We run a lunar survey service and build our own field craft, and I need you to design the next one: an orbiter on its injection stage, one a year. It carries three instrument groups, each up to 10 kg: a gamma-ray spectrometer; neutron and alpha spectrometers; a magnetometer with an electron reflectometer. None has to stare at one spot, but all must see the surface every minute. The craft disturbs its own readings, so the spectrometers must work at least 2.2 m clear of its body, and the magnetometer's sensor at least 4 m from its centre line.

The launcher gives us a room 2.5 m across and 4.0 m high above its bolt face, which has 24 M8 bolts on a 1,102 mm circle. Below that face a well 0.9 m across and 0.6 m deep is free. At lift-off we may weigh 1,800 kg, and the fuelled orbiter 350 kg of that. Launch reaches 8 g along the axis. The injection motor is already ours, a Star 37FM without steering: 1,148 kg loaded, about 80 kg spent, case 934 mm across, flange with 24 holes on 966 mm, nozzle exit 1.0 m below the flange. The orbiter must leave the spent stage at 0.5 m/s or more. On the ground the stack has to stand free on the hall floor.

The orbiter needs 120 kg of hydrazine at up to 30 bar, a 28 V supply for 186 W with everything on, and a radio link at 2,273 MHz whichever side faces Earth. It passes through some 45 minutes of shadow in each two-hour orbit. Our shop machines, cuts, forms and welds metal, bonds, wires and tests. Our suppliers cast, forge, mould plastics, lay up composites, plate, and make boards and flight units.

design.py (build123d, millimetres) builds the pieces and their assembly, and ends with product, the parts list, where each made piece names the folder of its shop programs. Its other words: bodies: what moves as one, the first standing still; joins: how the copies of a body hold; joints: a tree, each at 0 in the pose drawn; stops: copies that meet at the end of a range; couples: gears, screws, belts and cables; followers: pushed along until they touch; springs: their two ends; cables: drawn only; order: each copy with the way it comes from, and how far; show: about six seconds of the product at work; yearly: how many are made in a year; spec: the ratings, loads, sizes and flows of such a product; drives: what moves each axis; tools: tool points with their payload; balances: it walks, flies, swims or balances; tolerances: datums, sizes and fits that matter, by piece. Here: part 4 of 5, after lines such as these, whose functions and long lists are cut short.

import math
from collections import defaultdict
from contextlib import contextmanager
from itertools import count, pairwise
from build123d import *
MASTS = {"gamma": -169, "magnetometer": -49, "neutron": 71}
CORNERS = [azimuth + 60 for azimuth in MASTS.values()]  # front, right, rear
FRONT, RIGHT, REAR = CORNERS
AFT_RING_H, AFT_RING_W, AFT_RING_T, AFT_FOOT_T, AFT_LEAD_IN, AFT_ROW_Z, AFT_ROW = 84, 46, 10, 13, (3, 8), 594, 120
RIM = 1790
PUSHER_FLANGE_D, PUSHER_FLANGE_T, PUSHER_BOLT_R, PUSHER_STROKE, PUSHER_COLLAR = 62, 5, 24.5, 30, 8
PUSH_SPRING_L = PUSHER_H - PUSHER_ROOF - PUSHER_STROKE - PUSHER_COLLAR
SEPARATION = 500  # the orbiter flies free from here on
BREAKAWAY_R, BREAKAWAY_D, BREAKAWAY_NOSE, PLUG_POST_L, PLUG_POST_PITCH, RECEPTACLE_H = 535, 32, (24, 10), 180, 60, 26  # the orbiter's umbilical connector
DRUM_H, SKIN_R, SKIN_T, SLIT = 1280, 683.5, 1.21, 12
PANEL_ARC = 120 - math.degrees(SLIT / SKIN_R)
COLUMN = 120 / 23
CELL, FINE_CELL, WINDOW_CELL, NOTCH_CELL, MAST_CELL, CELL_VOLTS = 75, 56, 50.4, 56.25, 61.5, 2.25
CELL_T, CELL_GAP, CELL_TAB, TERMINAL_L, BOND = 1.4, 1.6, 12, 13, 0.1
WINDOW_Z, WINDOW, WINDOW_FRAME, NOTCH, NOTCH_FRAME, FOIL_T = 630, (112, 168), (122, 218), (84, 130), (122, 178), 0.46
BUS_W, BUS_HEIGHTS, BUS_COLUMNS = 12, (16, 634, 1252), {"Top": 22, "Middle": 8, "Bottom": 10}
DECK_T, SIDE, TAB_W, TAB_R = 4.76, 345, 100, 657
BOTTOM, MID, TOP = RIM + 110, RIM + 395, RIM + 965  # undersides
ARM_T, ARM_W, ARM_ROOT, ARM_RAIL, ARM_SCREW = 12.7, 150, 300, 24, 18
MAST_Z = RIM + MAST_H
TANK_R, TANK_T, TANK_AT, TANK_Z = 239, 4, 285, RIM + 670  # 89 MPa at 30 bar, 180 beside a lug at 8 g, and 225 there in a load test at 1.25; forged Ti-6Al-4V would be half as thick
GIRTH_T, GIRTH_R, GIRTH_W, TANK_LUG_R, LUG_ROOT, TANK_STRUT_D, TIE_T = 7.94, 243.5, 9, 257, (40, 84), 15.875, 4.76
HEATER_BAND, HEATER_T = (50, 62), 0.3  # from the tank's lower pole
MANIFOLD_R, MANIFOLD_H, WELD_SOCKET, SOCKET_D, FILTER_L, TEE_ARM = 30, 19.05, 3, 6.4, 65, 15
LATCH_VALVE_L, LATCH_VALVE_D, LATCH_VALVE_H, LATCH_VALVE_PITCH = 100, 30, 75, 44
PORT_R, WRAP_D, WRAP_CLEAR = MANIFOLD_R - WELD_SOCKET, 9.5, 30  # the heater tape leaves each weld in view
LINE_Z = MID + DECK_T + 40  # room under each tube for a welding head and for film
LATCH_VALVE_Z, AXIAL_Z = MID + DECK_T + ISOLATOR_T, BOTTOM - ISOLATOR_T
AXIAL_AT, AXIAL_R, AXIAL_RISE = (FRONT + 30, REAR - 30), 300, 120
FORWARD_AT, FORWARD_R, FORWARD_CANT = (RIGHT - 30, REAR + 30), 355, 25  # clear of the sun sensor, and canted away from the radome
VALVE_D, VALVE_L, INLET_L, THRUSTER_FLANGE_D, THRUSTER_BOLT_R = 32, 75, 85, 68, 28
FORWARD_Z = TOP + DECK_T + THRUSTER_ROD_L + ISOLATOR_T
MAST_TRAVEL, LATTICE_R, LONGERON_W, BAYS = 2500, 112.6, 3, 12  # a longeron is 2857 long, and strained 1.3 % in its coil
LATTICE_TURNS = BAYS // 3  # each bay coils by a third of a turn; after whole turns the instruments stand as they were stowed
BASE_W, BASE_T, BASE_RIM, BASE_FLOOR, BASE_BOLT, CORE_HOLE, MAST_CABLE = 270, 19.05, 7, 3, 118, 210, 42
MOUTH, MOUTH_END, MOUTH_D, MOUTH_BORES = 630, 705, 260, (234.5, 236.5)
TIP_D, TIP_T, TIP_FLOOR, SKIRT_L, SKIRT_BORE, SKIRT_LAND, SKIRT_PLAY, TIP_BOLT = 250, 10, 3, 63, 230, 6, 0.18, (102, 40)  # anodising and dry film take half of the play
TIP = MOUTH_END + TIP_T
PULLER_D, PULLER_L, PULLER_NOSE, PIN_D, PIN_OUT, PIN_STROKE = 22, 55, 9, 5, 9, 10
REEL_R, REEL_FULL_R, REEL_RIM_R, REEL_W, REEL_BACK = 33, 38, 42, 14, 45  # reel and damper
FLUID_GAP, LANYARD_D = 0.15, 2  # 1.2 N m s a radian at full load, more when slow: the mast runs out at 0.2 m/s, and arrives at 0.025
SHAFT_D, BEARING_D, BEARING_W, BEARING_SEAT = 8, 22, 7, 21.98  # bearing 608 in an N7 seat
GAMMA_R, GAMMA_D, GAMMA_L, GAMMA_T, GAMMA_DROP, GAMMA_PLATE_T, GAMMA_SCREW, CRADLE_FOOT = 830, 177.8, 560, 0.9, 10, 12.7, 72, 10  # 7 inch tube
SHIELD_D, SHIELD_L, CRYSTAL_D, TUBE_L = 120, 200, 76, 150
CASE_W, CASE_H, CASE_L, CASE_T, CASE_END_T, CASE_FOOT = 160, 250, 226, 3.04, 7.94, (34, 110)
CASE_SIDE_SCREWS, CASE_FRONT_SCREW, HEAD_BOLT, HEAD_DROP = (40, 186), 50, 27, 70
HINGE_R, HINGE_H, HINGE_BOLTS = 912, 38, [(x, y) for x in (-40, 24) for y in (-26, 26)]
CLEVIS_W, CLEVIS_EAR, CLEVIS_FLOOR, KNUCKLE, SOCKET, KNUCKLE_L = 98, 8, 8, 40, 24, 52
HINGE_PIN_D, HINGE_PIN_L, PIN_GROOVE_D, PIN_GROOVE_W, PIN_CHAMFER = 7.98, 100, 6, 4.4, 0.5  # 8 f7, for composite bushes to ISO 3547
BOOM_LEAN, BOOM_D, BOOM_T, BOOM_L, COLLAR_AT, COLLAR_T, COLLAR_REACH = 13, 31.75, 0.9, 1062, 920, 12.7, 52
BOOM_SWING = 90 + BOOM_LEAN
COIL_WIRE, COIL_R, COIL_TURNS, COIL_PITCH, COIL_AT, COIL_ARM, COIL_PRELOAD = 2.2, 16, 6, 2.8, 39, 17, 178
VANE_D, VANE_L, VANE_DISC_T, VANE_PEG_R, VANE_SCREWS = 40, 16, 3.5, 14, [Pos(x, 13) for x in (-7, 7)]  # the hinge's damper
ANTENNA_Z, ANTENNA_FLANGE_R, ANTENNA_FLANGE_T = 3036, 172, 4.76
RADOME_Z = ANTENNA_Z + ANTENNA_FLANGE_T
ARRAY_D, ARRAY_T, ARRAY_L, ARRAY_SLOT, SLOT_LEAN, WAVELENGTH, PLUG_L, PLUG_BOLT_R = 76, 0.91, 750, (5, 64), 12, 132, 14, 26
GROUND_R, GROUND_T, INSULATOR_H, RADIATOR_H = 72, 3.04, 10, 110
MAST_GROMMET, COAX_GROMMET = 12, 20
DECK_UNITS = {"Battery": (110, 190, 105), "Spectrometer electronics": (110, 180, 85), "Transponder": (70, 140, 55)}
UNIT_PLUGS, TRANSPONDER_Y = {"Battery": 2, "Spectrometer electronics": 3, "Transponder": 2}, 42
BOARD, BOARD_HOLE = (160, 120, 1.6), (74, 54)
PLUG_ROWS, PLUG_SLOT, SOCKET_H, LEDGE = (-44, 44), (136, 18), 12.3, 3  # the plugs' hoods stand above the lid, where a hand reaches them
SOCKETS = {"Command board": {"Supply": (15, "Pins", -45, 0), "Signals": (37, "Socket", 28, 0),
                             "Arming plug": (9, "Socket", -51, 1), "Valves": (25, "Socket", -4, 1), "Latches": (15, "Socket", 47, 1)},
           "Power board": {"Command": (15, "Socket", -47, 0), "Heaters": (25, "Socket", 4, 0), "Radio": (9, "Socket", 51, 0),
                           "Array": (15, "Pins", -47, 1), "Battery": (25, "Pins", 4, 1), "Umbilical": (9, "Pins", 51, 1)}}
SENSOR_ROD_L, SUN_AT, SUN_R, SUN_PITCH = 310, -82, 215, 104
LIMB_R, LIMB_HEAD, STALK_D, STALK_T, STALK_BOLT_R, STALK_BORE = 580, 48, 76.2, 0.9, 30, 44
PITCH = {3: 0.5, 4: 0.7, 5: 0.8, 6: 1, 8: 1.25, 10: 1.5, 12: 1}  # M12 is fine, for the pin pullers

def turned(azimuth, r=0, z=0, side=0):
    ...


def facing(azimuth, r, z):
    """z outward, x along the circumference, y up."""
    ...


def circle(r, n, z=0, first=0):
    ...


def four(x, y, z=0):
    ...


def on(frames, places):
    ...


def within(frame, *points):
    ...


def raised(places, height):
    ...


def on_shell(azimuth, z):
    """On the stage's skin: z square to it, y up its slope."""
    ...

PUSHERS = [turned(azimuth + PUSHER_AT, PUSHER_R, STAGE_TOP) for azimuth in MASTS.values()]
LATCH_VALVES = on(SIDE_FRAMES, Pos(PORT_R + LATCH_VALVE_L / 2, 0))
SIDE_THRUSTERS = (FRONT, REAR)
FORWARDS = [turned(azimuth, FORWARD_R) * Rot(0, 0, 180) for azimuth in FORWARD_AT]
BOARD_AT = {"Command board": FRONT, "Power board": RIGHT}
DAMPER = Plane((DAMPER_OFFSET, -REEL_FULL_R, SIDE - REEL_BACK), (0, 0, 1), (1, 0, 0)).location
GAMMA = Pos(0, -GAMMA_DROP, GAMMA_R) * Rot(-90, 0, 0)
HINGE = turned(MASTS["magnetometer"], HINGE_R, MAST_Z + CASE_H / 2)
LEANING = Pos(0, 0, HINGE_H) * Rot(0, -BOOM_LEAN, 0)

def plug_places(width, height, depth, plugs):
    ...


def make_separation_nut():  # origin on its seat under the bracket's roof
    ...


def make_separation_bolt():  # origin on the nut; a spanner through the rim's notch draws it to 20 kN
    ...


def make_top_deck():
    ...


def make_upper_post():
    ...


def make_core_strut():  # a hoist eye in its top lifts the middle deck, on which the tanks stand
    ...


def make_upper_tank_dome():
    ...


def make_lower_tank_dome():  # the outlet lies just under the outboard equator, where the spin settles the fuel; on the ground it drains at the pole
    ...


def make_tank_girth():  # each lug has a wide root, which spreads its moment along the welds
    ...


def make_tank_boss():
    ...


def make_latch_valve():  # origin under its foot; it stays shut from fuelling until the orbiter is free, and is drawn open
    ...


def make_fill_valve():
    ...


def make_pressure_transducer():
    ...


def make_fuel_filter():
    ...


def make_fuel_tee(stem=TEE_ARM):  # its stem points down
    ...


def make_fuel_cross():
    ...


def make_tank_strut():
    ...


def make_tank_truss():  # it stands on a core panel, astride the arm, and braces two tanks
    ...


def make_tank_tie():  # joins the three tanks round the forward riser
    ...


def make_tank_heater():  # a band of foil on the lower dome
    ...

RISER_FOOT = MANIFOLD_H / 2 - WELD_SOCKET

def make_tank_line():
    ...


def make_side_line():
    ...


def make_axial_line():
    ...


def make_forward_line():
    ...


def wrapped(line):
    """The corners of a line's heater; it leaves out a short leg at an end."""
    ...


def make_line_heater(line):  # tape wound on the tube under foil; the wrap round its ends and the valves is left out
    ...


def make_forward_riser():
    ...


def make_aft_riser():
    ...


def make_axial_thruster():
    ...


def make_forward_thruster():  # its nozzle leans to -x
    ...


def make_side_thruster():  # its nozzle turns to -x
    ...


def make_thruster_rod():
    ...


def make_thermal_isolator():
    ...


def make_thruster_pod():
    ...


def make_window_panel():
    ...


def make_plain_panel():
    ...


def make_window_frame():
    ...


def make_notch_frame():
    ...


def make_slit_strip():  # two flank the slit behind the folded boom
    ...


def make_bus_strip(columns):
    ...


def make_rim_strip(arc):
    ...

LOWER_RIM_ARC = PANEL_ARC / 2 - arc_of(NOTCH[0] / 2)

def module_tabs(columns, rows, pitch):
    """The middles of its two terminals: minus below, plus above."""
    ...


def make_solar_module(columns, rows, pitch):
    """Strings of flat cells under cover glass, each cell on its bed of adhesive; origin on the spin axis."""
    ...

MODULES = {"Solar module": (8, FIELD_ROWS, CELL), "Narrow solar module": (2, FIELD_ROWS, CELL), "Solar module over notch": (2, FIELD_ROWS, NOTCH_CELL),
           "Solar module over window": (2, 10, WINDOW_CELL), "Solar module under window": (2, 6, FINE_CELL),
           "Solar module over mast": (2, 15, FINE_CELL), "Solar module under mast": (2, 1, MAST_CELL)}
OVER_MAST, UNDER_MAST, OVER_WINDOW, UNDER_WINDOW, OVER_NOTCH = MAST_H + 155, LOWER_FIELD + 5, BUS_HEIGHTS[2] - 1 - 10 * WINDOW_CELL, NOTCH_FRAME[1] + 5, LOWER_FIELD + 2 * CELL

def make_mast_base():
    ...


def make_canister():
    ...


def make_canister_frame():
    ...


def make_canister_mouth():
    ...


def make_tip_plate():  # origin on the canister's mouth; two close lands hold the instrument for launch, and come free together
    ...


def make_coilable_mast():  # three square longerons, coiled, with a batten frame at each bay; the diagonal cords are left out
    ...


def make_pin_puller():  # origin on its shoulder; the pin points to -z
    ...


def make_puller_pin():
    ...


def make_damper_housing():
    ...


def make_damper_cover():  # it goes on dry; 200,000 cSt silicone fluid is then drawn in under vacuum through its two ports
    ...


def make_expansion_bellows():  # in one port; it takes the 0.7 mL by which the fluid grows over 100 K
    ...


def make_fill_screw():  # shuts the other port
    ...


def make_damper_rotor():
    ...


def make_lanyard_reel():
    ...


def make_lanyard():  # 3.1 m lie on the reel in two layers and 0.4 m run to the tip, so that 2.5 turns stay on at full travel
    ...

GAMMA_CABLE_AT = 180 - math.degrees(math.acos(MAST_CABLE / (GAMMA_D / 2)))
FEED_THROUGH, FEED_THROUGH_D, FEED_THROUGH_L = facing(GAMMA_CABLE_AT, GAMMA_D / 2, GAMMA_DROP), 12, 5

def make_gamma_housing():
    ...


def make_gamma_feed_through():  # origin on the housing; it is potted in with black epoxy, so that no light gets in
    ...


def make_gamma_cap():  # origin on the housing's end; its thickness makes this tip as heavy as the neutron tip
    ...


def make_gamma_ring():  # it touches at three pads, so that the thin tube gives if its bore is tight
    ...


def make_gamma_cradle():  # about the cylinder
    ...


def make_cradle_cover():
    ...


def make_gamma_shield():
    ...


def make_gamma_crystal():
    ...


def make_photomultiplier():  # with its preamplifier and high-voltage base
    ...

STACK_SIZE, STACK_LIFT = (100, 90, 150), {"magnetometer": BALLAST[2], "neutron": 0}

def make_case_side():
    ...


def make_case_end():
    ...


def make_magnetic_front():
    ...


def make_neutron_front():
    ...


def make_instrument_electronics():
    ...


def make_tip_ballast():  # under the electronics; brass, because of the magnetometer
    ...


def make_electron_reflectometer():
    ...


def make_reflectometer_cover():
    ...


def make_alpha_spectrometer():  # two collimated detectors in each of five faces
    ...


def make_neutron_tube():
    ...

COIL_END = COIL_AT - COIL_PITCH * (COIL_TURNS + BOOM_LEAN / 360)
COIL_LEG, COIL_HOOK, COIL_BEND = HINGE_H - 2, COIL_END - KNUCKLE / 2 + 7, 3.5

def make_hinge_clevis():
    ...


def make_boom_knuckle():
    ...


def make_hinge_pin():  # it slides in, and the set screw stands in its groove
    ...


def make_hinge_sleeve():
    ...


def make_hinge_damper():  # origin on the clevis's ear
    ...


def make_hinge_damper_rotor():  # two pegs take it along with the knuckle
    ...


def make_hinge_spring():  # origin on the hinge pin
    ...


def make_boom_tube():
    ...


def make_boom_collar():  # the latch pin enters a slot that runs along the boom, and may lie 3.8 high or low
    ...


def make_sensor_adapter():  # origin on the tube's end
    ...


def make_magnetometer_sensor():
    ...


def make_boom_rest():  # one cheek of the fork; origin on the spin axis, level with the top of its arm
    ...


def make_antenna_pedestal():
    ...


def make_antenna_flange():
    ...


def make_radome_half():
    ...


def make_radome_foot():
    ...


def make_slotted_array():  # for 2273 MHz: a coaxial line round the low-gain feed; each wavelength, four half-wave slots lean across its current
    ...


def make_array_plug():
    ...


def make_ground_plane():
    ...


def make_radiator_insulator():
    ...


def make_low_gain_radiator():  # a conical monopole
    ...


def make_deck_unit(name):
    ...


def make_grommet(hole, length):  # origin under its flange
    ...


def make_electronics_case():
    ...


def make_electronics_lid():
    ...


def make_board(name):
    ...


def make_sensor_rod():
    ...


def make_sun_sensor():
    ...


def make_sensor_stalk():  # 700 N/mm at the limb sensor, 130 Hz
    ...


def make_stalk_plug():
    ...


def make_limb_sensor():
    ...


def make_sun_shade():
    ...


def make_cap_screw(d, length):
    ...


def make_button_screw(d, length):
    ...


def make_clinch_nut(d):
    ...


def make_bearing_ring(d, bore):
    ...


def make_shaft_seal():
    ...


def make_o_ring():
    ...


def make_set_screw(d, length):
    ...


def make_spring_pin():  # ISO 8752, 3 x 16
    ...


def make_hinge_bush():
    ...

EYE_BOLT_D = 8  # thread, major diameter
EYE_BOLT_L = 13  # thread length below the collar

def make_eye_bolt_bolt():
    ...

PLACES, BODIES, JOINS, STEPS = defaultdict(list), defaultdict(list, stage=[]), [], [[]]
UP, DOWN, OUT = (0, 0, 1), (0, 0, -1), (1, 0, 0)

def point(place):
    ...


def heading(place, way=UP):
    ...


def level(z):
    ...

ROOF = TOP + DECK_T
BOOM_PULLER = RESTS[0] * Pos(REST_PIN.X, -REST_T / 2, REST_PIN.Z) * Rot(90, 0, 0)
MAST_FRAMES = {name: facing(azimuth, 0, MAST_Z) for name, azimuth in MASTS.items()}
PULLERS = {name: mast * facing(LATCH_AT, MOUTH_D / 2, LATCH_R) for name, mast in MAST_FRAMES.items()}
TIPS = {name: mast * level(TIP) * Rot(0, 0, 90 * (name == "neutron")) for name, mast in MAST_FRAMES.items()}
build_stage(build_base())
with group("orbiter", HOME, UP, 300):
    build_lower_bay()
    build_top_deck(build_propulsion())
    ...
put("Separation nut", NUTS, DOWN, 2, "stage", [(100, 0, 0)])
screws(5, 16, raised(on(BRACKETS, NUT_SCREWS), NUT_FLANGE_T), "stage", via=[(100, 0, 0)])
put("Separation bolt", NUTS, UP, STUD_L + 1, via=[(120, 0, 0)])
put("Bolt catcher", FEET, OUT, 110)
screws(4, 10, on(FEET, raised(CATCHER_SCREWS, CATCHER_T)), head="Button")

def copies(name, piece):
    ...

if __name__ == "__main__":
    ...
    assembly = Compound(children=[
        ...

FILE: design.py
        *copies("Latch valve", make_latch_valve()),  # Latch valve
        *copies("Forward riser", make_forward_riser()),  # Forward riser
        *copies("Aft riser", make_aft_riser()),  # Aft riser
        *copies("Fuel filter", make_fuel_filter()),  # Fuel filter
        *copies("Side line", make_side_line()),  # Side line
        *copies("Pressure transducer", make_pressure_transducer()),  # Pressure transducer
        *copies("Fuel cross", make_fuel_cross()),  # Fuel cross
        *copies("Axial line", make_axial_line()),  # Axial line
        *copies("Forward line", make_forward_line()),  # Forward line
        *copies("Fill valve", make_fill_valve()),  # Fill valve
        *copies("Tank strut", make_tank_strut()),  # Tank strut
        *copies("Core strut", make_core_strut()),  # Core strut
        *copies("Hoist eye", make_eye_bolt_bolt()),  # Hoist eye
        *copies("Tank truss", make_tank_truss()),  # Tank truss
        *copies("Axial thruster", make_axial_thruster()),  # Axial thruster
        *copies("Forward thruster", make_forward_thruster()),  # Forward thruster
        *copies("Tank girth", make_tank_girth()),  # Tank girth
        *copies("Upper tank dome", make_upper_tank_dome()),  # Upper tank dome
        *copies("Lower tank dome", make_lower_tank_dome()),  # Lower tank dome
        *copies("Tank boss", make_tank_boss()),  # Tank boss
        *copies("Tank heater", make_tank_heater()),  # Tank heater
        *copies("Tank line heater", make_line_heater("Tank line")),  # Tank line heater
        *copies("Side line heater", make_line_heater("Side line")),  # Side line heater
        *copies("Axial line heater", make_line_heater("Axial line")),  # Axial line heater
        *copies("Forward line heater", make_line_heater("Forward line")),  # Forward line heater
        *copies("Forward riser heater", make_line_heater("Forward riser")),  # Forward riser heater
        *copies("Aft riser heater", make_line_heater("Aft riser")),  # Aft riser heater
        *copies("Tank line", make_tank_line()),  # Tank line
        *copies("Tank tie", make_tank_tie()),  # Tank tie
        *copies("Upper post", make_upper_post()),  # Upper post
        *copies("Thruster pod", make_thruster_pod()),  # Thruster pod
        *copies("Side thruster", make_side_thruster()),  # Side thruster
        *copies("Fuel tee", make_fuel_tee()),  # Fuel tee
        *copies("Top deck", make_top_deck()),  # Top deck
        *copies("Thruster rod", make_thruster_rod()),  # Thruster rod
        *copies("Thermal isolator", make_thermal_isolator()),  # Thermal isolator
        *copies("Sensor rod", make_sensor_rod()),  # Sensor rod
        *copies("Sensor stalk", make_sensor_stalk()),  # Sensor stalk
        *copies("Stalk plug", make_stalk_plug()),  # Stalk plug
        *copies("Boom rest", make_boom_rest()),  # Boom rest
        *copies("Transponder", make_deck_unit("Transponder")),  # Transponder
        *copies("Electronics case", make_electronics_case()),  # Electronics case
        *copies("Command board", make_board("Command board")),  # Command board
        *copies("Electronics lid", make_electronics_lid()),  # Electronics lid
        *copies("Power board", make_board("Power board")),  # Power board
        *copies("Antenna flange", make_antenna_flange()),  # Antenna flange
        *copies("Coax grommet", make_grommet(COAX_GROMMET, ANTENNA_FLANGE_T - BOND)),  # Coax grommet
        *copies("Slotted array", make_slotted_array()),  # Slotted array
        *copies("Array plug", make_array_plug()),  # Array plug
        *copies("Ground plane", make_ground_plane()),  # Ground plane
        *copies("Radiator insulator", make_radiator_insulator()),  # Radiator insulator
        *copies("Low-gain radiator", make_low_gain_radiator()),  # Low-gain radiator
        *copies("Radome foot", make_radome_foot()),  # Radome foot
        *copies("Radome half", make_radome_half()),  # Radome half
        *copies("Antenna pedestal", make_antenna_pedestal()),  # Antenna pedestal
        *copies("Sun sensor", make_sun_sensor()),  # Sun sensor
        *copies("Limb sensor", make_limb_sensor()),  # Limb sensor
        *copies("Sun shade", make_sun_shade()),  # Sun shade
        *copies("Mast base", make_mast_base()),  # Mast base
        *copies("Mast grommet", make_grommet(MAST_GROMMET, BASE_FLOOR)),  # Mast grommet
        *copies("Damper housing", make_damper_housing()),  # Damper housing
        *copies("Bearing outer ring", make_bearing_ring(BEARING_D, 12.7)),  # Bearing outer ring
        *copies("Bearing inner ring", make_bearing_ring(12.6, SHAFT_D)),  # Bearing inner ring
        *copies("Shaft seal", make_shaft_seal()),  # Shaft seal
        *copies("Damper rotor", make_damper_rotor()),  # Damper rotor
        *copies("Damper cover", make_damper_cover()),  # Damper cover
        *copies("Expansion bellows", make_expansion_bellows()),  # Expansion bellows
        *copies("Fill screw", make_fill_screw()),  # Fill screw
        *copies("O-ring", make_o_ring()),  # O-ring
        *copies("Lanyard reel", make_lanyard_reel()),  # Lanyard reel
        *copies("Reel pin", make_spring_pin()),  # Reel pin
        *copies("Lanyard", make_lanyard()),  # Lanyard
        *copies("Coilable mast", make_coilable_mast()),  # Coilable mast
        *copies("Canister", make_canister()),  # Canister
        *copies("Canister mouth", make_canister_mouth()),  # Canister mouth
        *copies("Canister frame", make_canister_frame()),  # Canister frame
        *copies("Tip plate", make_tip_plate()),  # Tip plate
        *copies("Pin puller", make_pin_puller()),  # Pin puller
        *copies("Puller pin", make_puller_pin()),  # Puller pin
        *copies("Window panel", make_window_panel()),  # Window panel
        *copies("Upper rim strip", make_rim_strip(PANEL_ARC)),  # Upper rim strip
        *copies("Lower rim strip", make_rim_strip(LOWER_RIM_ARC)),  # Lower rim strip
        *copies("Notch frame", make_notch_frame()),  # Notch frame
        *copies("Slit strip", make_slit_strip()),  # Slit strip
        *copies("Top bus strip", make_bus_strip(BUS_COLUMNS["Top"])),  # Top bus strip
        *copies("Bottom bus strip", make_bus_strip(BUS_COLUMNS["Bottom"])),  # Bottom bus strip
        *copies("Middle bus strip", make_bus_strip(BUS_COLUMNS["Middle"])),  # Middle bus strip
        *copies("Window frame", make_window_frame()),  # Window frame
        *copies("Solar module over window", make_solar_module(*MODULES["Solar module over window"])),  # Solar module over window
        *copies("Solar module under window", make_solar_module(*MODULES["Solar module under window"])),  # Solar module under window
        *copies("Solar module", make_solar_module(*MODULES["Solar module"])),  # Solar module
        *copies("Solar module over mast", make_solar_module(*MODULES["Solar module over mast"])),  # Solar module over mast
        *copies("Solar module under mast", make_solar_module(*MODULES["Solar module under mast"])),  # Solar module under mast
        *copies("Plain panel", make_plain_panel()),  # Plain panel
        *copies("Narrow solar module", make_solar_module(*MODULES["Narrow solar module"])),  # Narrow solar module
        *copies("Solar module over notch", make_solar_module(*MODULES["Solar module over notch"])),  # Solar module over notch
        *copies("Gamma housing", make_gamma_housing()),  # Gamma housing
        *copies("Gamma feed-through", make_gamma_feed_through()),  # Gamma feed-through
        *copies("Gamma shield", make_gamma_shield()),  # Gamma shield
        *copies("Gamma crystal", make_gamma_crystal()),  # Gamma crystal
        *copies("Photomultiplier", make_photomultiplier()),  # Photomultiplier
        *copies("Gamma ring", make_gamma_ring()),  # Gamma ring
        *copies("Gamma cap", make_gamma_cap()),  # Gamma cap
        *copies("Gamma cradle", make_gamma_cradle()),  # Gamma cradle
        *copies("Cradle cover", make_cradle_cover()),  # Cradle cover
        *copies("Case end", make_case_end()),  # Case end
        *copies("Instrument electronics", make_instrument_electronics()),  # Instrument electronics
        *copies("Tip ballast", make_tip_ballast()),  # Tip ballast
        *copies("Case side", make_case_side()),  # Case side
        *copies("Neutron front", make_neutron_front()),  # Neutron front
        *copies("Alpha spectrometer", make_alpha_spectrometer()),  # Alpha spectrometer
        *copies("Neutron tube", make_neutron_tube()),  # Neutron tube
        *copies("Magnetic front", make_magnetic_front()),  # Magnetic front
        *copies("Electron reflectometer", make_electron_reflectometer()),  # Electron reflectometer
        *copies("Reflectometer cover", make_reflectometer_cover()),  # Reflectometer cover
        *copies("Hinge clevis", make_hinge_clevis()),  # Hinge clevis
        *copies("Boom knuckle", make_boom_knuckle()),  # Boom knuckle
        *copies("Hinge bush", make_hinge_bush()),  # Hinge bush
        *copies("Boom tube", make_boom_tube()),  # Boom tube
        *copies("Boom collar", make_boom_collar()),  # Boom collar
        *copies("Sensor adapter", make_sensor_adapter()),  # Sensor adapter
        *copies("Magnetometer sensor", make_magnetometer_sensor()),  # Magnetometer sensor
        *copies("Hinge damper", make_hinge_damper()),  # Hinge damper
        *copies("Hinge damper rotor", make_hinge_damper_rotor()),  # Hinge damper rotor
        *copies("Hinge sleeve", make_hinge_sleeve()),  # Hinge sleeve
        *copies("Hinge spring", make_hinge_spring()),  # Hinge spring
        *copies("Hinge pin", make_hinge_pin()),  # Hinge pin
        *copies("Separation nut", make_separation_nut()),  # Separation nut
        *copies("Separation bolt", make_separation_bolt()),  # Separation bolt
        *copies("Button screw with thread lock M4x8", make_button_screw(4, 8)),  # Button screw with thread lock M4x8
        *copies("Button screw with thread lock M4x10", make_button_screw(4, 10)),  # Button screw with thread lock M4x10
        *copies("Button screw with thread lock M5x12", make_button_screw(5, 12)),  # Button screw with thread lock M5x12
        *copies("Button screw with thread lock M5x16", make_button_screw(5, 16)),  # Button screw with thread lock M5x16
        *copies("Cap screw with thread lock M3x8", make_cap_screw(3, 8)),  # Cap screw with thread lock M3x8
        *copies("Cap screw with thread lock M4x6", make_cap_screw(4, 6)),  # Cap screw with thread lock M4x6
        *copies("Cap screw with thread lock M4x8", make_cap_screw(4, 8)),  # Cap screw with thread lock M4x8
        *copies("Cap screw with thread lock M4x10", make_cap_screw(4, 10)),  # Cap screw with thread lock M4x10
        *copies("Cap screw with thread lock M4x12", make_cap_screw(4, 12)),  # Cap screw with thread lock M4x12
        *copies("Cap screw with thread lock M4x16", make_cap_screw(4, 16)),  # Cap screw with thread lock M4x16

        *copies("Cap screw with thread lock M4x20", make_cap_screw(4, 20)),  # Cap screw with thread lock M4x20
        *copies("Cap screw with thread lock M4x25", make_cap_screw(4, 25)),  # Cap screw with thread lock M4x25
        *copies("Cap screw with thread lock M4x30", make_cap_screw(4, 30)),  # Cap screw with thread lock M4x30
        *copies("Cap screw with thread lock M4x35", make_cap_screw(4, 35)),  # Cap screw with thread lock M4x35
        *copies("Cap screw with thread lock M5x10", make_cap_screw(5, 10)),  # Cap screw with thread lock M5x10
        *copies("Cap screw with thread lock M5x12", make_cap_screw(5, 12)),  # Cap screw with thread lock M5x12
        *copies("Cap screw with thread lock M5x16", make_cap_screw(5, 16)),  # Cap screw with thread lock M5x16
        *copies("Cap screw with thread lock M5x20", make_cap_screw(5, 20)),  # Cap screw with thread lock M5x20
        *copies("Cap screw with thread lock M5x25", make_cap_screw(5, 25)),  # Cap screw with thread lock M5x25
        *copies("Cap screw with thread lock M6x12", make_cap_screw(6, 12)),  # Cap screw with thread lock M6x12
        *copies("Cap screw with thread lock M6x16", make_cap_screw(6, 16)),  # Cap screw with thread lock M6x16
        *copies("Cap screw with thread lock M6x20", make_cap_screw(6, 20)),  # Cap screw with thread lock M6x20
        *copies("Cap screw with thread lock M6x25", make_cap_screw(6, 25)),  # Cap screw with thread lock M6x25
        *copies("Cap screw with thread lock M8x20", make_cap_screw(8, 20)),  # Cap screw with thread lock M8x20
        *copies("Cap screw with thread lock M8x25", make_cap_screw(8, 25)),  # Cap screw with thread lock M8x25
        *copies("Clinch nut M5", make_clinch_nut(5)),  # Clinch nut M5
        *copies("Clinch nut M6", make_clinch_nut(6)),  # Clinch nut M6
        *copies("Set screw with thread lock M3x6", make_set_screw(3, 6)),  # Set screw with thread lock M3x6
        *copies("Set screw with thread lock M4x8", make_set_screw(4, 8)),  # Set screw with thread lock M4x8
    ])

ALUMINIUM, SHEET, TITANIUM = "aluminium 6061-T6", "aluminium 5052-H32", "titanium grade 2"
BARE, BLACK, WHITE, CARBON = "aluminium", "#141416 paint", "#f2f2f0 paint", "#2b333c paint"
GOLD, AMBER, BRONZE, CHROMATE = "#c98a1e paint", "#8a3c14 paint", "#2a1a0e paint", "#a89c6c paint"
SEPARATION_NUT = "pyrotechnic separation nut M10 with its hexagon bolt M10x50, self-locking until fired"
HINGE_DAMPER = "rotary vane damper 40 x 20, 8 N m s a radian, 15 N m, hollow rotor with two pegs"
THRUSTER = "with two-seat solenoid valve 28 V 25 W, valve heater 3 W on a 10 C thermostat and bed heater 3 W"
PIN_PULLER = "paraffin linear actuator (pin puller) 28 V 10 W, 220 N, 10 mm stroke, end-of-stroke switch, M12x1 nose"


def made(material, finish, **more):
    return {"material": material, "finish": finish, **more}


def bought(what, material, finish, grams, **more):
    return {"bought": what, "material": material, "finish": finish, "grams": grams, **more}


def solar_module(name):
    columns, rows, pitch = MODULES[name]
    return bought(f"triple-junction solar module 28 %, {rows * CELL_VOLTS:g} V, {columns} x {rows} cells of 60 x {pitch}, {columns} parallel strings of {rows}, each with its blocking diode, two solder tabs", "glass", "#1c1a5e plastic", round(columns * rows * pitch * 0.09))


def line_heater(line):
    metres = sum((b - a).length for a, b in pairwise(wrapped(line))) / 1000
    return bought(f"self-regulating heater tape 28 V {2 * metres:.1f} W for {metres:.2f} m of tube, under its foil wrap", "fabric", "#b8741a fabric", math.ceil(20 * metres))


def thread(male, d, start, end, x=0, y=0):
    return {"male": male, "d": d, "pitch": PITCH[d], "from": [x, y, start], "to": [x, y, end]}


def sockets(places):
    return [thread(False, 4, 0, 12, *point(place)[:2]) for place in places]


PIECES = {
    "Foot flange": made(ALUMINIUM, BARE),
    "Base wall": made(SHEET, BARE),
    "Base flange": made(ALUMINIUM, BARE),
    "Hand-hole cover": made("ABS", "#3d45c4 plastic"),
    "Aft ring": made(ALUMINIUM, CHROMATE),
    "Launch switch": bought("plunger separation switch 28 V 2 A, M12x1 nose", "stainless steel 304", "stainless steel", 60, threads=[thread(True, 12, 0, 2 - AFT_FOOT_T)]),
    "Stage shell": made(SHEET, CARBON),
    "Motor ring": made(ALUMINIUM, BARE),
    "Harness conduit": made(ALUMINIUM, WHITE),
    "Conduit clip": made(ALUMINIUM, BARE),
    "Saddle": made(ALUMINIUM, CARBON),
    "Handling lug": made(ALUMINIUM, BARE),
    "Port cover": made(ALUMINIUM, CARBON),
    "Port ring": made(ALUMINIUM, BARE),
    "Can stay": made(ALUMINIUM, CARBON),
    "Lanyard guard": made(SHEET, BARE),
    "Bonding tab": made(SHEET, BARE),
    "Spacer": made(ALUMINIUM, BARE),
    "Umbilical plate": made(SHEET, WHITE),
    "Top ring": made(ALUMINIUM, BARE),
    "Plug post": made(ALUMINIUM, BLACK),
    "Umbilical plug": bought("floating breakaway plug, 12 ways, keyed, with two loop-backs", "aluminium 6061-T6", WHITE, 110),
    "Umbilical receptacle": bought("breakaway receptacle, 12 ways, keyed", "aluminium 6061-T6", BARE, 90),
    "Separation bracket": made(ALUMINIUM, BARE),
    "Shear cone": made("stainless steel 303", "stainless steel"),
    "Solid motor": bought("Star 37FM solid rocket motor, loaded", "titanium grade 2", BLACK, 1148000),
    "Sequencer": bought("stage sequencer 28 V, started by two switch inputs", "aluminium 6061-T6", "#d9dde6 paint", 1600),
    "Ordnance battery": bought("nickel-cadmium battery 28 V 1.2 Ah, fused, 20 A pulse", "aluminium 6061-T6", "#c9c6b8 paint", 900),
    "Safe and arm": bought("safe-and-arm device 28 V", "aluminium 6061-T6", CHROMATE, 450),
    "Firing unit": bought("pyrotechnic firing unit 28 V", "aluminium 6061-T6", "#39413d paint", 800),
    "Junction block": bought("ordnance junction block, four ports", "aluminium 6061-T6", "#4a4030 paint", 500),
    "Ground receptacle": bought("ground test receptacle", "aluminium 6061-T6", "#55503c paint", 150),
    "Spin motor": bought("solid spin rocket 70 x 150 on its canted foot", "aluminium 6061-T6", BARE, 1400),
    "Counterweight": made("mild steel S235", CARBON),
    "Can bracket": made(SHEET, CHROMATE),
    "Damper can": made(SHEET, BARE),
    "Can band": made(SHEET, BARE),
    "Can floor": made(ALUMINIUM, BARE),
    "Can lid": made(ALUMINIUM, BARE),
    "Can valve": bought("fill and relief valve M12x1", "brass C360", "brass", 600, threads=[thread(True, 12, 0, 12)]),
    "Pusher spring": made("spring steel", "steel"),
    "Pusher plunger": made("stainless steel 303", "stainless steel"),
    "Pusher barrel": made(ALUMINIUM, BARE),
    "Bottom deck": made(ALUMINIUM, GOLD),
    "Aft blanket": made("PET", "#c98a1e plastic"),
    "Separation foot": made(ALUMINIUM, BLACK),
    "Bolt catcher": made(SHEET, BLACK),
    "Lower post": made(ALUMINIUM, BLACK),
    "Notch spacer": made(ALUMINIUM, BARE),
    "Core panel": made(SHEET, BLACK),
    "Radial arm": made(ALUMINIUM, BLACK),
    "Trim weight": made("stainless steel 316", BLACK),
    "Battery": bought("nickel-metal-hydride battery 28 V 10 Ah, 22 cells of size D, with 15 A fuse at its cells, 10k thermistor, 30 C thermostat, and heater 5 W on a 5 C thermostat", "aluminium 6061-T6", BLACK, 5600),
    "Spectrometer electronics": bought("spectrometer electronics unit 28 V 6 W, serial port for spectra and high-voltage commands", "aluminium 6061-T6", BLACK, 3000),
    "Middle deck": made(ALUMINIUM, BLACK),
    "Fuel manifold": made(TITANIUM, "titanium"),
    "Latch valve": bought("latching isolation valve for hydrazine, 35 bar, open and close coils 28 V 8 W, heater 1.5 W on a 10 C thermostat, 1/4 inch weld stubs", "titanium grade 2", "titanium", 230),
    "Forward riser": made(TITANIUM, "titanium"),
    "Aft riser": made(TITANIUM, "titanium"),
    "Fuel filter": bought("in-line fuel filter 10 micron, 1/4 inch weld stubs", "titanium grade 2", "titanium", 50),
    "Side line": made(TITANIUM, "titanium"),
    "Pressure transducer": bought("pressure transducer 35 bar 28 V, 1/4 inch weld stub", "titanium grade 2", "titanium", 90),
    "Fuel cross": bought("weld cross 1/4 inch", "titanium grade 2", "titanium", 12),
    "Axial line": made(TITANIUM, "titanium"),
    "Forward line": made(TITANIUM, "titanium"),
    "Fill valve": bought("fill and drain valve, 1/4 inch weld stub", "titanium grade 2", "titanium", 20),
    "Tank strut": made(ALUMINIUM, BARE),
    "Core strut": made(ALUMINIUM, BARE),
    "Hoist eye": bought("eye bolt DIN580 M8, 140 kg, stainless A2", "stainless steel 304", "stainless steel", 50, threads=[thread(True, EYE_BOLT_D, 0, -EYE_BOLT_L)]),
    "Tank truss": made(ALUMINIUM, BARE),
    "Axial thruster": bought(f"hydrazine thruster 22 N, {THRUSTER}", "titanium grade 2", "stainless steel", 640),
    "Forward thruster": bought(f"hydrazine thruster 22 N, nozzle canted {FORWARD_CANT} degrees, {THRUSTER}", "titanium grade 2", "blackened steel", 640),
    "Tank girth": made(TITANIUM, "titanium"),
    "Upper tank dome": made(TITANIUM, "titanium"),
    "Lower tank dome": made(TITANIUM, "titanium"),
    "Tank boss": made(TITANIUM, "titanium"),
    "Tank heater": bought("polyimide foil heater 28 V 10 W with thermostat and thermal fuse", "PET", "#b8741a plastic", 40),
    "Tank line heater": line_heater("Tank line"),
    "Side line heater": line_heater("Side line"),
    "Axial line heater": line_heater("Axial line"),
    "Forward line heater": line_heater("Forward line"),
    "Forward riser heater": line_heater("Forward riser"),
    "Aft riser heater": line_heater("Aft riser"),
    "Tank line": made(TITANIUM, "titanium"),
    "Tank tie": made(ALUMINIUM, BARE),
    "Upper post": made(SHEET, BLACK),
    "Thruster pod": made(ALUMINIUM, BARE),
    "Side thruster": bought(f"hydrazine thruster 22 N, right-angle nozzle, {THRUSTER}", "titanium grade 2", "stainless steel", 640),
    "Thermal isolator": made("phenolic laminate", "brown plastic"),
    "Top deck": made(ALUMINIUM, GOLD),
    "Thruster rod": made(ALUMINIUM, BLACK),
    "Sensor rod": made(ALUMINIUM, BLACK),
    "Sensor stalk": made(ALUMINIUM, BLACK),
    "Stalk plug": made(ALUMINIUM, BARE),
    "Boom rest": made(ALUMINIUM, BLACK),
    "Transponder": bought("S-band transponder 28 V, 5 W output, with command detector, keyed transmitter and serial port", "aluminium 6061-T6", BLACK, 1500),
    "Electronics case": made(ALUMINIUM, BLACK),
    "Command board": made("FR4", "green plastic"),
    "Electronics lid": made(SHEET, BLACK),
    "Power board": made("FR4", "green plastic"),
    "Antenna flange": made(ALUMINIUM, WHITE),
    "Coax grommet": made("phenolic laminate", "brown plastic"),
    "Slotted array": made("brass C260", "brass"),
    "Array plug": made(ALUMINIUM, BARE),
    "Ground plane": made(ALUMINIUM, BARE),
    "Radiator insulator": made("phenolic laminate", "brown plastic"),
    "Low-gain radiator": made(ALUMINIUM, BARE),
    "Radome foot": made(ALUMINIUM, WHITE),
    "Radome half": made("PPSU", "white plastic"),
    "Antenna pedestal": made(SHEET, GOLD),
    "Sun sensor": bought("slit sun sensor 28 V", "aluminium 6061-T6", WHITE, 300),
    "Limb sensor": bought("infrared limb-crossing sensor 28 V", "aluminium 6061-T6", BLACK, 900),
    "Sun shade": made(SHEET, AMBER),
    "Mast base": made(ALUMINIUM, BARE),
    "Mast grommet": made("phenolic laminate", "brown plastic"),
    "Damper housing": made(ALUMINIUM, BARE),
    "Bearing outer ring": {"bought": "BEARING 608"},
    "Bearing inner ring": {"bought": "BEARING 608"},
    "Shaft seal": bought("rotary shaft seal 8 x 22 x 7, type A, fkm", "rubber FKM", "black rubber", 4),
    "Damper rotor": made("stainless steel 420", "stainless steel"),
    "Damper cover": made(ALUMINIUM, BARE),
    "Expansion bellows": bought("welded metal expansion bellows 1.5 mL, M5 nose with FKM face seal", "stainless steel 304", "stainless steel", 12, threads=[thread(True, 5, 0, -8)]),
    "Fill screw": bought("button head seal screw M5x8 with FKM ring, thread lock", "stainless steel 304", "stainless steel", 2, threads=[thread(True, 5, 0, -8)]),
    "O-ring": {"bought": "ORING 52x2", "material": "rubber FKM"},
    "Lanyard reel": made(ALUMINIUM, BARE),
    "Reel pin": bought("slotted spring pin ISO 8752 3 x 16, heavy duty, 6.32 kN", "spring steel", "oiled spring steel", 0.5, flexible=True),
    "Lanyard": bought("braided nylon cord 2 mm, 900 N, 3.6 m", "fabric", "white fabric", 11),
    "Coilable mast": bought("coilable lattice mast 2.5 m, glass-epoxy, twelve bays with battens and diagonal cords, 38 N", "PA6-GF30", "#d8d2b8 plastic", 700),
    "Canister": made(SHEET, BARE),
    "Canister mouth": made(ALUMINIUM, "black anodised aluminium"),
    "Canister frame": made(ALUMINIUM, BLACK),
    "Tip plate": made(ALUMINIUM, BARE),
    "Pin puller": bought(PIN_PULLER, "stainless steel 304", "stainless steel", 80, threads=[thread(True, 12, 0, -PULLER_NOSE)]),
    "Puller pin": bought(PIN_PULLER, "stainless steel 304", "stainless steel", 5),
    "Window panel": made(SHEET, BRONZE, inside=BLACK),
    "Upper rim strip": made(ALUMINIUM, BRONZE),
    "Lower rim strip": made(ALUMINIUM, BRONZE),
    "Notch frame": made(SHEET, GOLD),
    "Slit strip": made(SHEET, GOLD),
    "Top bus strip": made("copper", "tin"),
    "Bottom bus strip": made("copper", "tin"),
    "Middle bus strip": made("copper", "tin"),
    "Window frame": made(SHEET, GOLD),
    "Solar module over window": solar_module("Solar module over window"),
    "Solar module under window": solar_module("Solar module under window"),
    "Solar module": solar_module("Solar module"),
    "Solar module over mast": solar_module("Solar module over mast"),
    "Solar module under mast": solar_module("Solar module under mast"),
    "Plain panel": made(SHEET, BRONZE, inside=BLACK),
    "Narrow solar module": solar_module("Narrow solar module"),
    "Solar module over notch": solar_module("Solar module over notch"),
    "Gamma housing": made(SHEET, BARE),
    "Gamma feed-through": bought("hermetic feed-through connector, 9 ways, opaque", "aluminium 6061-T6", BLACK, 8),
    "Gamma shield": bought("borated plastic scintillator cup 120 x 200, in its reflector and light-tight wrap", "acrylic", "black plastic", 1700),
    "Gamma crystal": bought("bismuth germanate crystal 71 x 76", "glass", "clear", 2150),
    "Photomultiplier": bought("photomultiplier 76 mm with preamplifier and high-voltage base", "glass", BLACK, 700),
    "Gamma ring": made(ALUMINIUM, BARE),
    "Gamma cap": made(ALUMINIUM, BARE),
    "Gamma cradle": made(ALUMINIUM, BARE),
    "Cradle cover": made(SHEET, BARE),
    "Case end": made(ALUMINIUM, GOLD),
    "Instrument electronics": bought("instrument electronics stack 28 V 4 W, serial port for data and commands", "aluminium 6061-T6", BLACK, 800),
    "Tip ballast": made("brass C360", "brass"),
    "Case side": made(SHEET, GOLD),
    "Neutron front": made(SHEET, GOLD),
    "Alpha spectrometer": bought("alpha particle spectrometer, ten silicon detectors", "aluminium 6061-T6", BARE, 2400, threads=sockets(four(HEAD_BOLT, HEAD_BOLT))),
    "Neutron tube": bought("helium-3 proportional counter 57 x 200 with its wrap and preamplifier", "stainless steel 304", "#d9cf9a paint", 1000),
    "Magnetic front": made(SHEET, GOLD),
    "Electron reflectometer": bought("electron reflectometer, top-hat analyser", "aluminium 6061-T6", BARE, 700, threads=sockets(four(HEAD_BOLT, HEAD_BOLT))),
    "Reflectometer cover": made("acetal (POM)", "#d8202c plastic"),
    "Hinge clevis": made(ALUMINIUM, BARE),
    "Boom knuckle": made(ALUMINIUM, BARE),
    "Hinge pin": made("stainless steel 316", "stainless steel"),  # austenitic, so that the magnetometer does not see it
    "Boom tube": made(ALUMINIUM, "#e6cdb8 paint"),
    "Boom collar": made(ALUMINIUM, BLACK),
    "Sensor adapter": made(ALUMINIUM, BARE),
    "Magnetometer sensor": bought("three-axis fluxgate magnetometer sensor", "aluminium 6061-T6", BARE, 300, threads=sockets(circle(22.5, 4, 0, 45))),
    "Hinge damper": bought(HINGE_DAMPER, "titanium grade 2", "titanium", 70, threads=sockets(VANE_SCREWS)),
    "Hinge damper rotor": bought(HINGE_DAMPER, "titanium grade 2", "titanium", 25),
    "Hinge sleeve": made("acetal (POM)", "white plastic"),
    "Hinge spring": made("stainless spring steel 301", "stainless steel", flexible=True),
    "Hinge bush": bought("flanged composite bush 8 x 10 x 9.5, flange 15", "phosphor bronze", "tin", 3),
    "Fuel tee": bought("weld tee 1/4 inch", "titanium grade 2", "titanium", 10),
    "Separation nut": bought(SEPARATION_NUT, "stainless steel 304", "stainless steel", 320),
    "Separation bolt": bought(SEPARATION_NUT, "stainless steel 304", "stainless steel", 42),
}
for piece_name in PLACES:
    kind, _, size = piece_name.rpartition(" ")
    if standard := {"Cap screw with thread lock": "ISO4762", "Button screw with thread lock": "ISO7380", "Set screw with thread lock": "ISO4026", "Clinch nut": "CLINCH"}.get(kind):
        PIECES[piece_name] = {"bought": f"{standard} {size}", "finish": "stainless steel"}
    elif "bought" not in PIECES[piece_name]:
        PIECES[piece_name]["folder"] = piece_name.lower().replace(" ", "_").replace("-", "_")

# The skirt's two lands are close fits in the canister's mouth
LANDS = [(bore / 2, z) for bore, z in zip(MOUTH_BORES, (SKIRT_LAND / 2 - SKIRT_L, -SKIRT_LAND / 2))]
TOLERANCES = {"Canister mouth": {"general": "ISO 2768-mK", "features": [{"at": [r, 0, MOUTH_END - MOUTH + z], "size": "H7"} for r, z in LANDS]},
              "Tip plate": {"general": "ISO 2768-mK", "features": [{"at": [r - SKIRT_PLAY / 2, 0, z], "size": "h7"} for r, z in LANDS]},
              "Hinge pin": {"general": "ISO 2768-mK", "features": [{"at": [HINGE_PIN_D / 2, 0, HINGE_PIN_L / 2], "size": [-0.008, 0.007], "ra": 0.4}]}}

# All three nuts hold the orbiter. Once off its stage it is a free body: its thrusters spin it without end, and tilt and push it
JOINTS = [{"name": "orbiter", "type": "turn-slide", "on": "stage", "moves": "orbiter", "at": [0, 0, RIM], "axis": UP,
           "range": {"slide": [0, SEPARATION], "turn": [0, 360]}, "after": {"orbiter.slide": SEPARATION}, "comes_out": True, "holds_by": ["Separation nut-1", "Separation bolt-1"]}]
MAST_TURN, MAST_LEAD = 360 * LATTICE_TURNS, MAST_TRAVEL / LATTICE_TURNS  # a tip screws out as its lattice uncoils
PAY_OUT = MAST_LEAD / (math.pi * (REEL_R + REEL_FULL_R))  # turns of the reel to one of the tip, at the mean of its two layers
STOPS, COUPLES, FOLLOWERS, SPRINGS, DRIVES = [], [], [], [], []
for k, pusher in enumerate(PUSHERS, 1):  # each follows the orbiter for its stroke, and gives it 0.6 m/s with the others
    JOINTS.append({"name": f"pusher {k}", "type": "slide", "on": "stage", "moves": f"pusher {k}", "at": point(pusher), "axis": UP, "range": [0, PUSHER_STROKE], "after": {"orbiter.slide": SEPARATION}})
    STOPS.append({"joint": f"pusher {k}", "at": PUSHER_STROKE, "between": [f"Pusher plunger-{k}", f"Pusher barrel-{k}"]})
    FOLLOWERS.append({"joint": f"pusher {k}", "between": [f"Pusher plunger-{k}", f"Radial arm-{k}"], "toward": 1})
    SPRINGS.append({"copy": f"Pusher spring-{k}", "from": ["stage", point(pusher)], "to": [f"pusher {k}", point(pusher * level(PUSH_SPRING_L))]})
for k, (name, puller) in enumerate({**PULLERS, "boom": BOOM_PULLER}.items(), 1):
    JOINTS.append({"name": f"{name} latch", "type": "slide", "on": "orbiter", "moves": f"{name} pin", "at": point(puller), "axis": heading(puller), "range": [0, PIN_STROKE]})
    DRIVES.append({"joint": f"{name} latch", "by": [f"Pin puller-{k}", f"Puller pin-{k}"], "rated": 220, "peak": 330, "speed": 0.1, "brake": False})
for k, (name, mast) in enumerate(MAST_FRAMES.items(), 1):
    first = {f"{name} latch": PIN_STROKE, **({"boom latch": PIN_STROKE, "boom hinge": BOOM_SWING} if name == "magnetometer" else {})}
    JOINTS.append({"name": f"{name} mast", "type": "screw", "on": "orbiter", "moves": f"{name} tip", "at": point(mast * level((SIDE + MOUTH_END) / 2)), "axis": heading(mast),
                   "pitch": MAST_LEAD, "range": [0, MAST_TURN], "flexes": f"Coilable mast-{k}", "after": first})
    JOINTS.append({"name": f"{name} reel", "type": "hinge", "on": "orbiter", "moves": f"{name} reel", "at": point(mast * DAMPER), "axis": heading(mast * DAMPER)})
    COUPLES.append({"follows": f"{name} reel", "drive": f"{name} mast", "ratio": PAY_OUT, "cable": True})
JOINTS.append({"name": "boom hinge", "type": "hinge", "on": "magnetometer tip", "moves": "boom", "at": point(HINGE * level(HINGE_H)), "axis": heading(HINGE, (0, 1, 0)),
               "range": [0, BOOM_SWING], "after": {"boom latch": PIN_STROKE}})
STOPS.append({"joint": "boom hinge", "at": BOOM_SWING, "between": ["Boom knuckle-1", "Hinge clevis-1"]})  # spring and spin keep it there; it has no latch
SPRINGS.append({"copy": "Hinge spring-1", "from": ["magnetometer tip", point(HINGE * Pos(COIL_R, COIL_AT, HINGE_H - COIL_LEG))],
                "to": ["boom", point(HINGE * LEANING * Pos(COIL_R, COIL_END - COIL_HOOK, COIL_ARM))]})

# ---------------------------------------------------------------- harness; inside the drum it is laced to the decks

CABLES, LANES, LEADS = [], count(), defaultdict(count)
RING_R, RING_Z, TRUNK, LANE, STAGE_RUN_Z, COIL_LAPS = 236, ROOF + 50, (404, 160), 7, 1535, 12
WIRE, DARK_WIRE = "white rubber", "black rubber"


def cable(d, *legs, finish=WIRE):
    """Each leg is a body and the corners that lie on it; they are rounded at four diameters."""
    corners = [(body, Vector(p)) for body, *points in legs for p in points]
    ways = [b - a for (_, a), (_, b) in pairwise(corners)]
    through = [(*corners[0], ways[0])]
    for (body, corner), (a, b) in zip(corners[1:], pairwise(ways)):
        back = min(4 * d * max(math.tan(math.radians(a.get_angle(b) / 2)), 1), 0.48 * a.length, 0.48 * b.length)
        through += [(body, corner - a.normalized() * back, a), (body, corner + b.normalized() * back, b)]
    through.append((*corners[-1], ways[-1]))
    CABLES.append({"d": d, "finish": finish, "through": [[body, [round(v, 2) for v in p], [round(v, 4) for v in way.normalized()]] for body, p, way in through]})


def at(azimuth, r, z, side=0):
    return turned(azimuth, r, z, side).position


def into(plug, straight=35):
    return within(plug, (0, 0, straight), (0, 0, 0))


def azimuths(start, end, step):
    n = math.ceil(abs(end - start) / step)
    return [start + (end - start) * k / n for k in range(1, n + 1)]


def from_board(socket, azimuth=None):
    """Out of a plug, and round the antenna's pedestal to an azimuth. The plugs' hoods are left out"""
    board = next(name for name in SOCKETS if socket in SOCKETS[name])
    (_, _, x, plug_row), start, k, n = SOCKETS[board][socket], BOARD_AT[board], next(LANES), next(LEADS[socket])
    seat = within(PLACES[board][0], (x + 4 * ((n + 1) // 2) * (-1) ** n, PLUG_ROWS[plug_row], BOARD[2] + SOCKET_H))[0]
    z = RING_Z + LANE * (k // 4)
    return [seat, Vector(seat.X, seat.Y, z), *(at(a, RING_R + LANE * (k % 4), z) for a in azimuths(start, azimuth or start, 18))]


def down_trunk(socket, mast, side, z, lane):
    """Over the top deck's edge, and down beside a mast."""
    azimuth = MASTS[mast] + 360 * (mast == "gamma")
    return from_board(socket, azimuth + 14 * side) + [at(azimuth, TRUNK[0] + LANE * lane, height, side * TRUNK[1]) for height in (ROOF + 30, z)]


def unit_plugs(name, copy=0):
    return on(PLACES[name][copy], plug_places(*DECK_UNITS[name], UNIT_PLUGS[name]))


def coiled(name):
    """From inside the core to the tip plate. It is laced to a longeron, and drawn as a coil of the same length."""
    first, last, n = SIDE + 40, MOUTH_END - 50, 8 * COIL_LAPS
    laps = [at(180 + 45 * k, MAST_CABLE, first + (last - first) * k / n) for k in range(n + 1)]
    return within(MAST_FRAMES[name], (-MAST_CABLE, 0, SIDE - 35), (-MAST_CABLE, 0, SIDE + 15), *laps[1:]), within(MAST_FRAMES[name], (-MAST_CABLE, 0, MOUTH_END - 15))


def wire_supply():
    lead_r = SKIN_R + BOND + FOIL_T + 1
    for mast, side in (("gamma", -1), ("magnetometer", 1), ("neutron", 1)):
        azimuth = MASTS[mast] + 360 * (mast == "gamma")
        top, bottom = ([at(azimuth, 640, z, -2), at(azimuth, lead_r, z, -2), at(azimuth + 3, lead_r, z)] for z in (RIM + BUS_HEIGHTS[i] + BUS_W / 2 for i in (2, 0)))
        cable(2, ("orbiter", *from_board("Array", azimuth + 14 * side), at(azimuth, 520, ROOF + 120, side * 90), *top), finish=DARK_WIRE)
        cable(2, ("orbiter", *down_trunk("Array", mast, side, bottom[0].Z, 0), at(azimuth, 610, bottom[0].Z, side * 120), *bottom), finish=DARK_WIRE)
    cable(6, ("orbiter", *down_trunk("Battery", "magnetometer", 1, MAST_Z, 1), at(MASTS["magnetometer"], 420, MAST_Z - 45, 260), *into(unit_plugs("Battery")[1])))
    feed, inlet = from_board("Command", FRONT + 20), from_board("Supply")
    cable(6, ("orbiter", *feed, *inlet[::-1]))
    way = [at(MASTS["gamma"], BREAKAWAY_R, z) for z in (BOTTOM + 10, BOTTOM - ARM_T)]
    cable(4, ("orbiter", *down_trunk("Umbilical", "gamma", -1, way[0].Z, 1), *way))
    _, _, x, plug_row = SOCKETS["Command board"]["Arming plug"]
    plug = PLACES["Command board"][0] * Pos(x, PLUG_ROWS[plug_row], BOARD[2] + SOCKET_H)
    cable(4, ("orbiter", *within(plug, (-4, 0, 0), (-4, 0, 20), (-4, -20, 40), (0, 0, 60), (4, 20, 40), (4, 0, 20), (4, 0, 0))), finish="green rubber")


def to_manifold(socket, lane):
    """Down beside the neutron mast, and in under the tanks."""
    z = LINE_Z + 20 + LANE * lane
    return down_trunk(socket, "neutron", -1, z, lane) + [at(MASTS["neutron"], r, z, y) for r, y in ((330, -175), (200, -90))]


def wire_heaters():
    for mast, azimuth in MASTS.items():
        band = turned(azimuth + 60, TANK_AT, TANK_Z - GIRTH_T / 2) * Rot(0, 0, -60) * Rot(0, 180 - sum(HEATER_BAND) / 2, 0) * level(TANK_R + BOND + HEATER_T)
        cable(3, ("orbiter", *down_trunk("Heaters", mast, 1, into(band)[0].Z, 5), *into(band)))
    lift, hub = WRAP_D / 2 + 1, LINE_Z + RISER_FOOT + WRAP_CLEAR + 10  # the tapes are spliced in parallel on the risers
    cable(2, ("orbiter", *to_manifold("Heaters", 2), at(RIGHT + 30, 50, hub), at(RIGHT + 30, lift, hub)))
    cable(2, ("orbiter", *(at(FRONT + 30, r, z) for r, z in ((lift, hub), (45, hub), (45, MID + 25), (lift, MID + 25), (lift, MID)))))
    for line, splice, aside in (("Tank line", hub - LINE_Z, 40), ("Side line", hub - LINE_Z, 10), ("Axial line", -TEE_ARM - WRAP_CLEAR - 10, 0), ("Forward line", -TEE_ARM - WRAP_CLEAR - 10, 0)):
        end = wrapped(line)[0] + (0, 0, math.copysign(lift, splice))
        for place in PLACES[line]:
            cable(2, ("orbiter", *within(place, (lift, 0, splice), (45, aside, splice), end)))


def wire_array():
    """Jumpers lie on the drum, round each opening, from one module's minus to the plus of the module or the strip below it."""
    def tab(name, column, z, end):
        place = module_tabs(*MODULES[name])[end].position
        return column + math.degrees(math.atan2(place.Y, place.X)) / COLUMN, z + place.Z

    def jumper(corner, *spots):
        points = spots[:1] + tuple((column, z) for (start, _), (end, z) in pairwise(spots) for column in azimuths(start, end, 0.5) or [end])
        cable(1, ("orbiter", *(at(corner + column * COLUMN, SKIN_R + BOND + FOIL_T + 0.7, RIM + z) for column, z in points)), finish=DARK_WIRE)

    strip_z = BUS_HEIGHTS[0] + BUS_W / 2
    for corner in CORNERS:
        pairs = [(tab("Solar module over mast", 10 * side, OVER_MAST, 0), 9.15 * side, tab("Solar module under mast", 10 * side, UNDER_MAST, 1)) for side in (-1, 1)]
        _, z = tab("Solar module over notch", 0, OVER_NOTCH, 0)
        if corner in SIDE_THRUSTERS:
            pairs.append((tab("Solar module over window", 0, OVER_WINDOW, 0), -0.95, tab("Solar module under window", 0, UNDER_WINDOW, 1)))
            _, z = tab("Solar module under window", 0, UNDER_WINDOW, 0)
        for minus, column, plus in pairs:
            jumper(corner, minus, (column, minus[1]), (column, plus[1]), plus)
        jumper(corner, (-1.2, strip_z), (-0.85, strip_z), (-0.85, z), (0.85, z), (0.85, strip_z), (1.2, strip_z))


def wire_radio():
    for k, side in enumerate((-1, 1)):
        coax, harness = unit_plugs("Transponder", k)[::-side]
        for socket in ("Radio", "Signals"):
            cable(4, ("orbiter", *from_board(socket, REAR + 16 * side), at(REAR, 330, RING_Z + 20, side * 150), *into(harness, 45)))
        feed = [at(REAR, r, ROOF + z, side * y) for r, z, y in ((290, 35, 105), (210, 40, 4), (0, 40, 4), (0, ANTENNA_Z - ROOF + 100, 4))]
        end = [at(REAR, 0, feed[-1].Z, ARRAY_D / 2 - ARRAY_T)] if side > 0 else [(0, 0, RADOME_Z + 200), (0, 0, RADOME_Z + ARRAY_L + GROUND_T + 3)]
        cable(4, ("orbiter", *into(coax)[::-1], *feed, *end), finish=DARK_WIRE)


def wire_thrusters():  # a thruster's lead has six cores: the valve, its heater and the bed heater; the latch valves' lead has two coils and a heater
    for k, (mast, side) in enumerate((("magnetometer", -1), ("neutron", 1))):
        azimuth, corner = AXIAL_AT[k], SIDE_THRUSTERS[k]
        ring = from_board("Valves", FORWARD_AT[k] - 20)
        valve = FORWARDS[k] * facing(60, VALVE_D / 2, FORWARD_Z - 20)
        cable(3, ("orbiter", *ring, Vector(ring[-1].X, ring[-1].Y, valve.position.Z), *into(valve)), finish=DARK_WIRE)
        window_way = [at(MASTS[mast], r, z, side * y) for r, z, y in ((380, MAST_Z - 40, 240), (290, MAST_Z - 40, 240))]
        cable(3, ("orbiter", *down_trunk("Valves", mast, side, MAST_Z, 2), *window_way, *(at(azimuth, AXIAL_R, BOTTOM + 50, side * y) for y in (45, VALVE_D / 2))))
        z = RIM + WINDOW_Z
        cable(3, ("orbiter", *down_trunk("Valves", mast, side, z + 130, 3), at(corner, 590, z + 60, -side * 85), at(corner, 590, z + 60), at(corner, 636, z + 60), at(corner, 636, z + VALVE_D / 2)))
    neutron, *others = [raised(place, LATCH_VALVE_Z + LATCH_VALVE_H)[0] for place in LATCH_VALVES[::-1]]
    cable(3, ("orbiter", *to_manifold("Valves", 3), *into(neutron, 25)))
    for valve in others:
        cable(3, ("orbiter", *into(neutron, 25)[::-1], *into(valve, 25)))


def wire_latches_and_sensors():
    for mast, puller in PULLERS.items():
        cable(3, ("orbiter", *down_trunk("Latches", mast, 1, MAST_Z - 170, 4), *into(puller * level(PULLER_L))))
    azimuth = MASTS["magnetometer"]
    cable(3, ("orbiter", *from_board("Latches", azimuth - 14), at(azimuth, 600, ROOF + 60, -110), *into(BOOM_PULLER * level(PULLER_L))))
    z = ROOF + SENSOR_ROD_L
    cable(3, ("orbiter", *from_board("Signals", SUN_AT), at(SUN_AT, SUN_R, z - 50), at(SUN_AT, SUN_R, z)))
    ring, r = from_board("Signals", RIGHT), LIMB_R - STALK_D / 2 - 3
    cable(3, ("orbiter", *ring, at(RIGHT, r, ring[-1].Z), at(RIGHT, r, z + 32), at(RIGHT, LIMB_R + 11, z + 32)), finish=DARK_WIRE)
    cable(3, ("orbiter", *to_manifold("Signals", 0), *into(PLACES["Pressure transducer"][0] * level(90))))

def wire_instruments():
    gamma, neutron, bus = unit_plugs("Spectrometer electronics")
    azimuth = MASTS["gamma"]
    cable(5, ("orbiter", *down_trunk("Signals", "gamma", 1, MAST_Z + 10, 1), at(azimuth, 420, MAST_Z - 10, 260), *into(bus)))
    leads = {name: [*into(plug)[::-1], into(plug)[0] + (0, 0, 100), at(azimuth, 120, MAST_Z, 100)] for name, plug in (("gamma", gamma), ("neutron", neutron))}
    leads["magnetometer"] = [*down_trunk("Signals", "magnetometer", -1, MAST_Z + 50, 1), *(at(MASTS["magnetometer"], r, MAST_Z, -250) for r in (390, SIDE - 35))]
    gamma_frame, gap_r, base_r = MAST_FRAMES["gamma"] * GAMMA, (GAMMA_D + SHIELD_D) / 4 - 0.5, 31
    upper, lower = CRYSTAL_D / 2 + TUBE_L - 15, 15 - SHIELD_L / 2 - TUBE_L
    stacks = {name: [(0, lift - 40, z) for z in (135, 160)] for name, lift in STACK_LIFT.items()}
    ends = {"gamma": within(MAST_FRAMES["gamma"], (-MAST_CABLE, 0, TIP + 8)) + into(gamma_frame * FEED_THROUGH * level(FEED_THROUGH_L), 12),
            "magnetometer": within(TIPS["magnetometer"], (-MAST_CABLE, 0, 20), (-MAST_CABLE, 70, 20), (-20, 70, 175), *stacks["magnetometer"][::-1]),
            "neutron": within(TIPS["neutron"], (0, MAST_CABLE, 175), *stacks["neutron"][::-1])}
    for name, mast in MAST_FRAMES.items():
        coil, tip = coiled(name)
        cable(3, ("orbiter", *leads[name], *coil), (f"{name} tip", *tip, *ends[name]))
        cable(LANYARD_D, (f"{name} reel", *within(mast, (0, 0, SIDE - REEL_BACK))), ("orbiter", *within(mast, (0, 0, SIDE))), (f"{name} tip", *within(mast, (0, 0, TIP))), finish="white fabric")
    for end, pin in ((upper, GAMMA_DROP + 2), (lower, GAMMA_DROP - 2)):
        for side in (-2, 2):
            corners = (GAMMA_D / 2 - FEED_THROUGH_L, pin), (gap_r, pin), (gap_r, end), (base_r, end)
            cable(2, ("gamma tip", *within(gamma_frame, *(at(GAMMA_CABLE_AT, r, z, side) for r, z in corners))))
    hole = HINGE_R - TIP - 8
    for name, drop in (("magnetometer", HEAD_DROP), ("neutron", 0)):
        cable(3, (f"{name} tip", *within(TIPS[name], *stacks[name], (0, -drop, 200), (0, -drop, CASE_L + CASE_T))))
    for side in (-1, 1):
        cable(3, ("neutron tip", *within(TIPS["neutron"], *stacks["neutron"], (0, side * 90, hole), (0, side * CASE_H / 2, hole))))
    slack = within(HINGE, (-8, 0, 13), (-45, -18, 13), (-75, -18, 13), (-75, 14, 13))
    cable(2, ("magnetometer tip", *within(TIPS["magnetometer"], *stacks["magnetometer"], (0, 90, hole)), *slack),
          ("boom", *within(HINGE * LEANING, (-40, 0, -10), (0, 0, SOCKET + 6), (0, 0, BOOM_L + 4))))


def skin(azimuth, z, lift):
    return within(on_shell(azimuth, z), (0, 0, lift))[0]
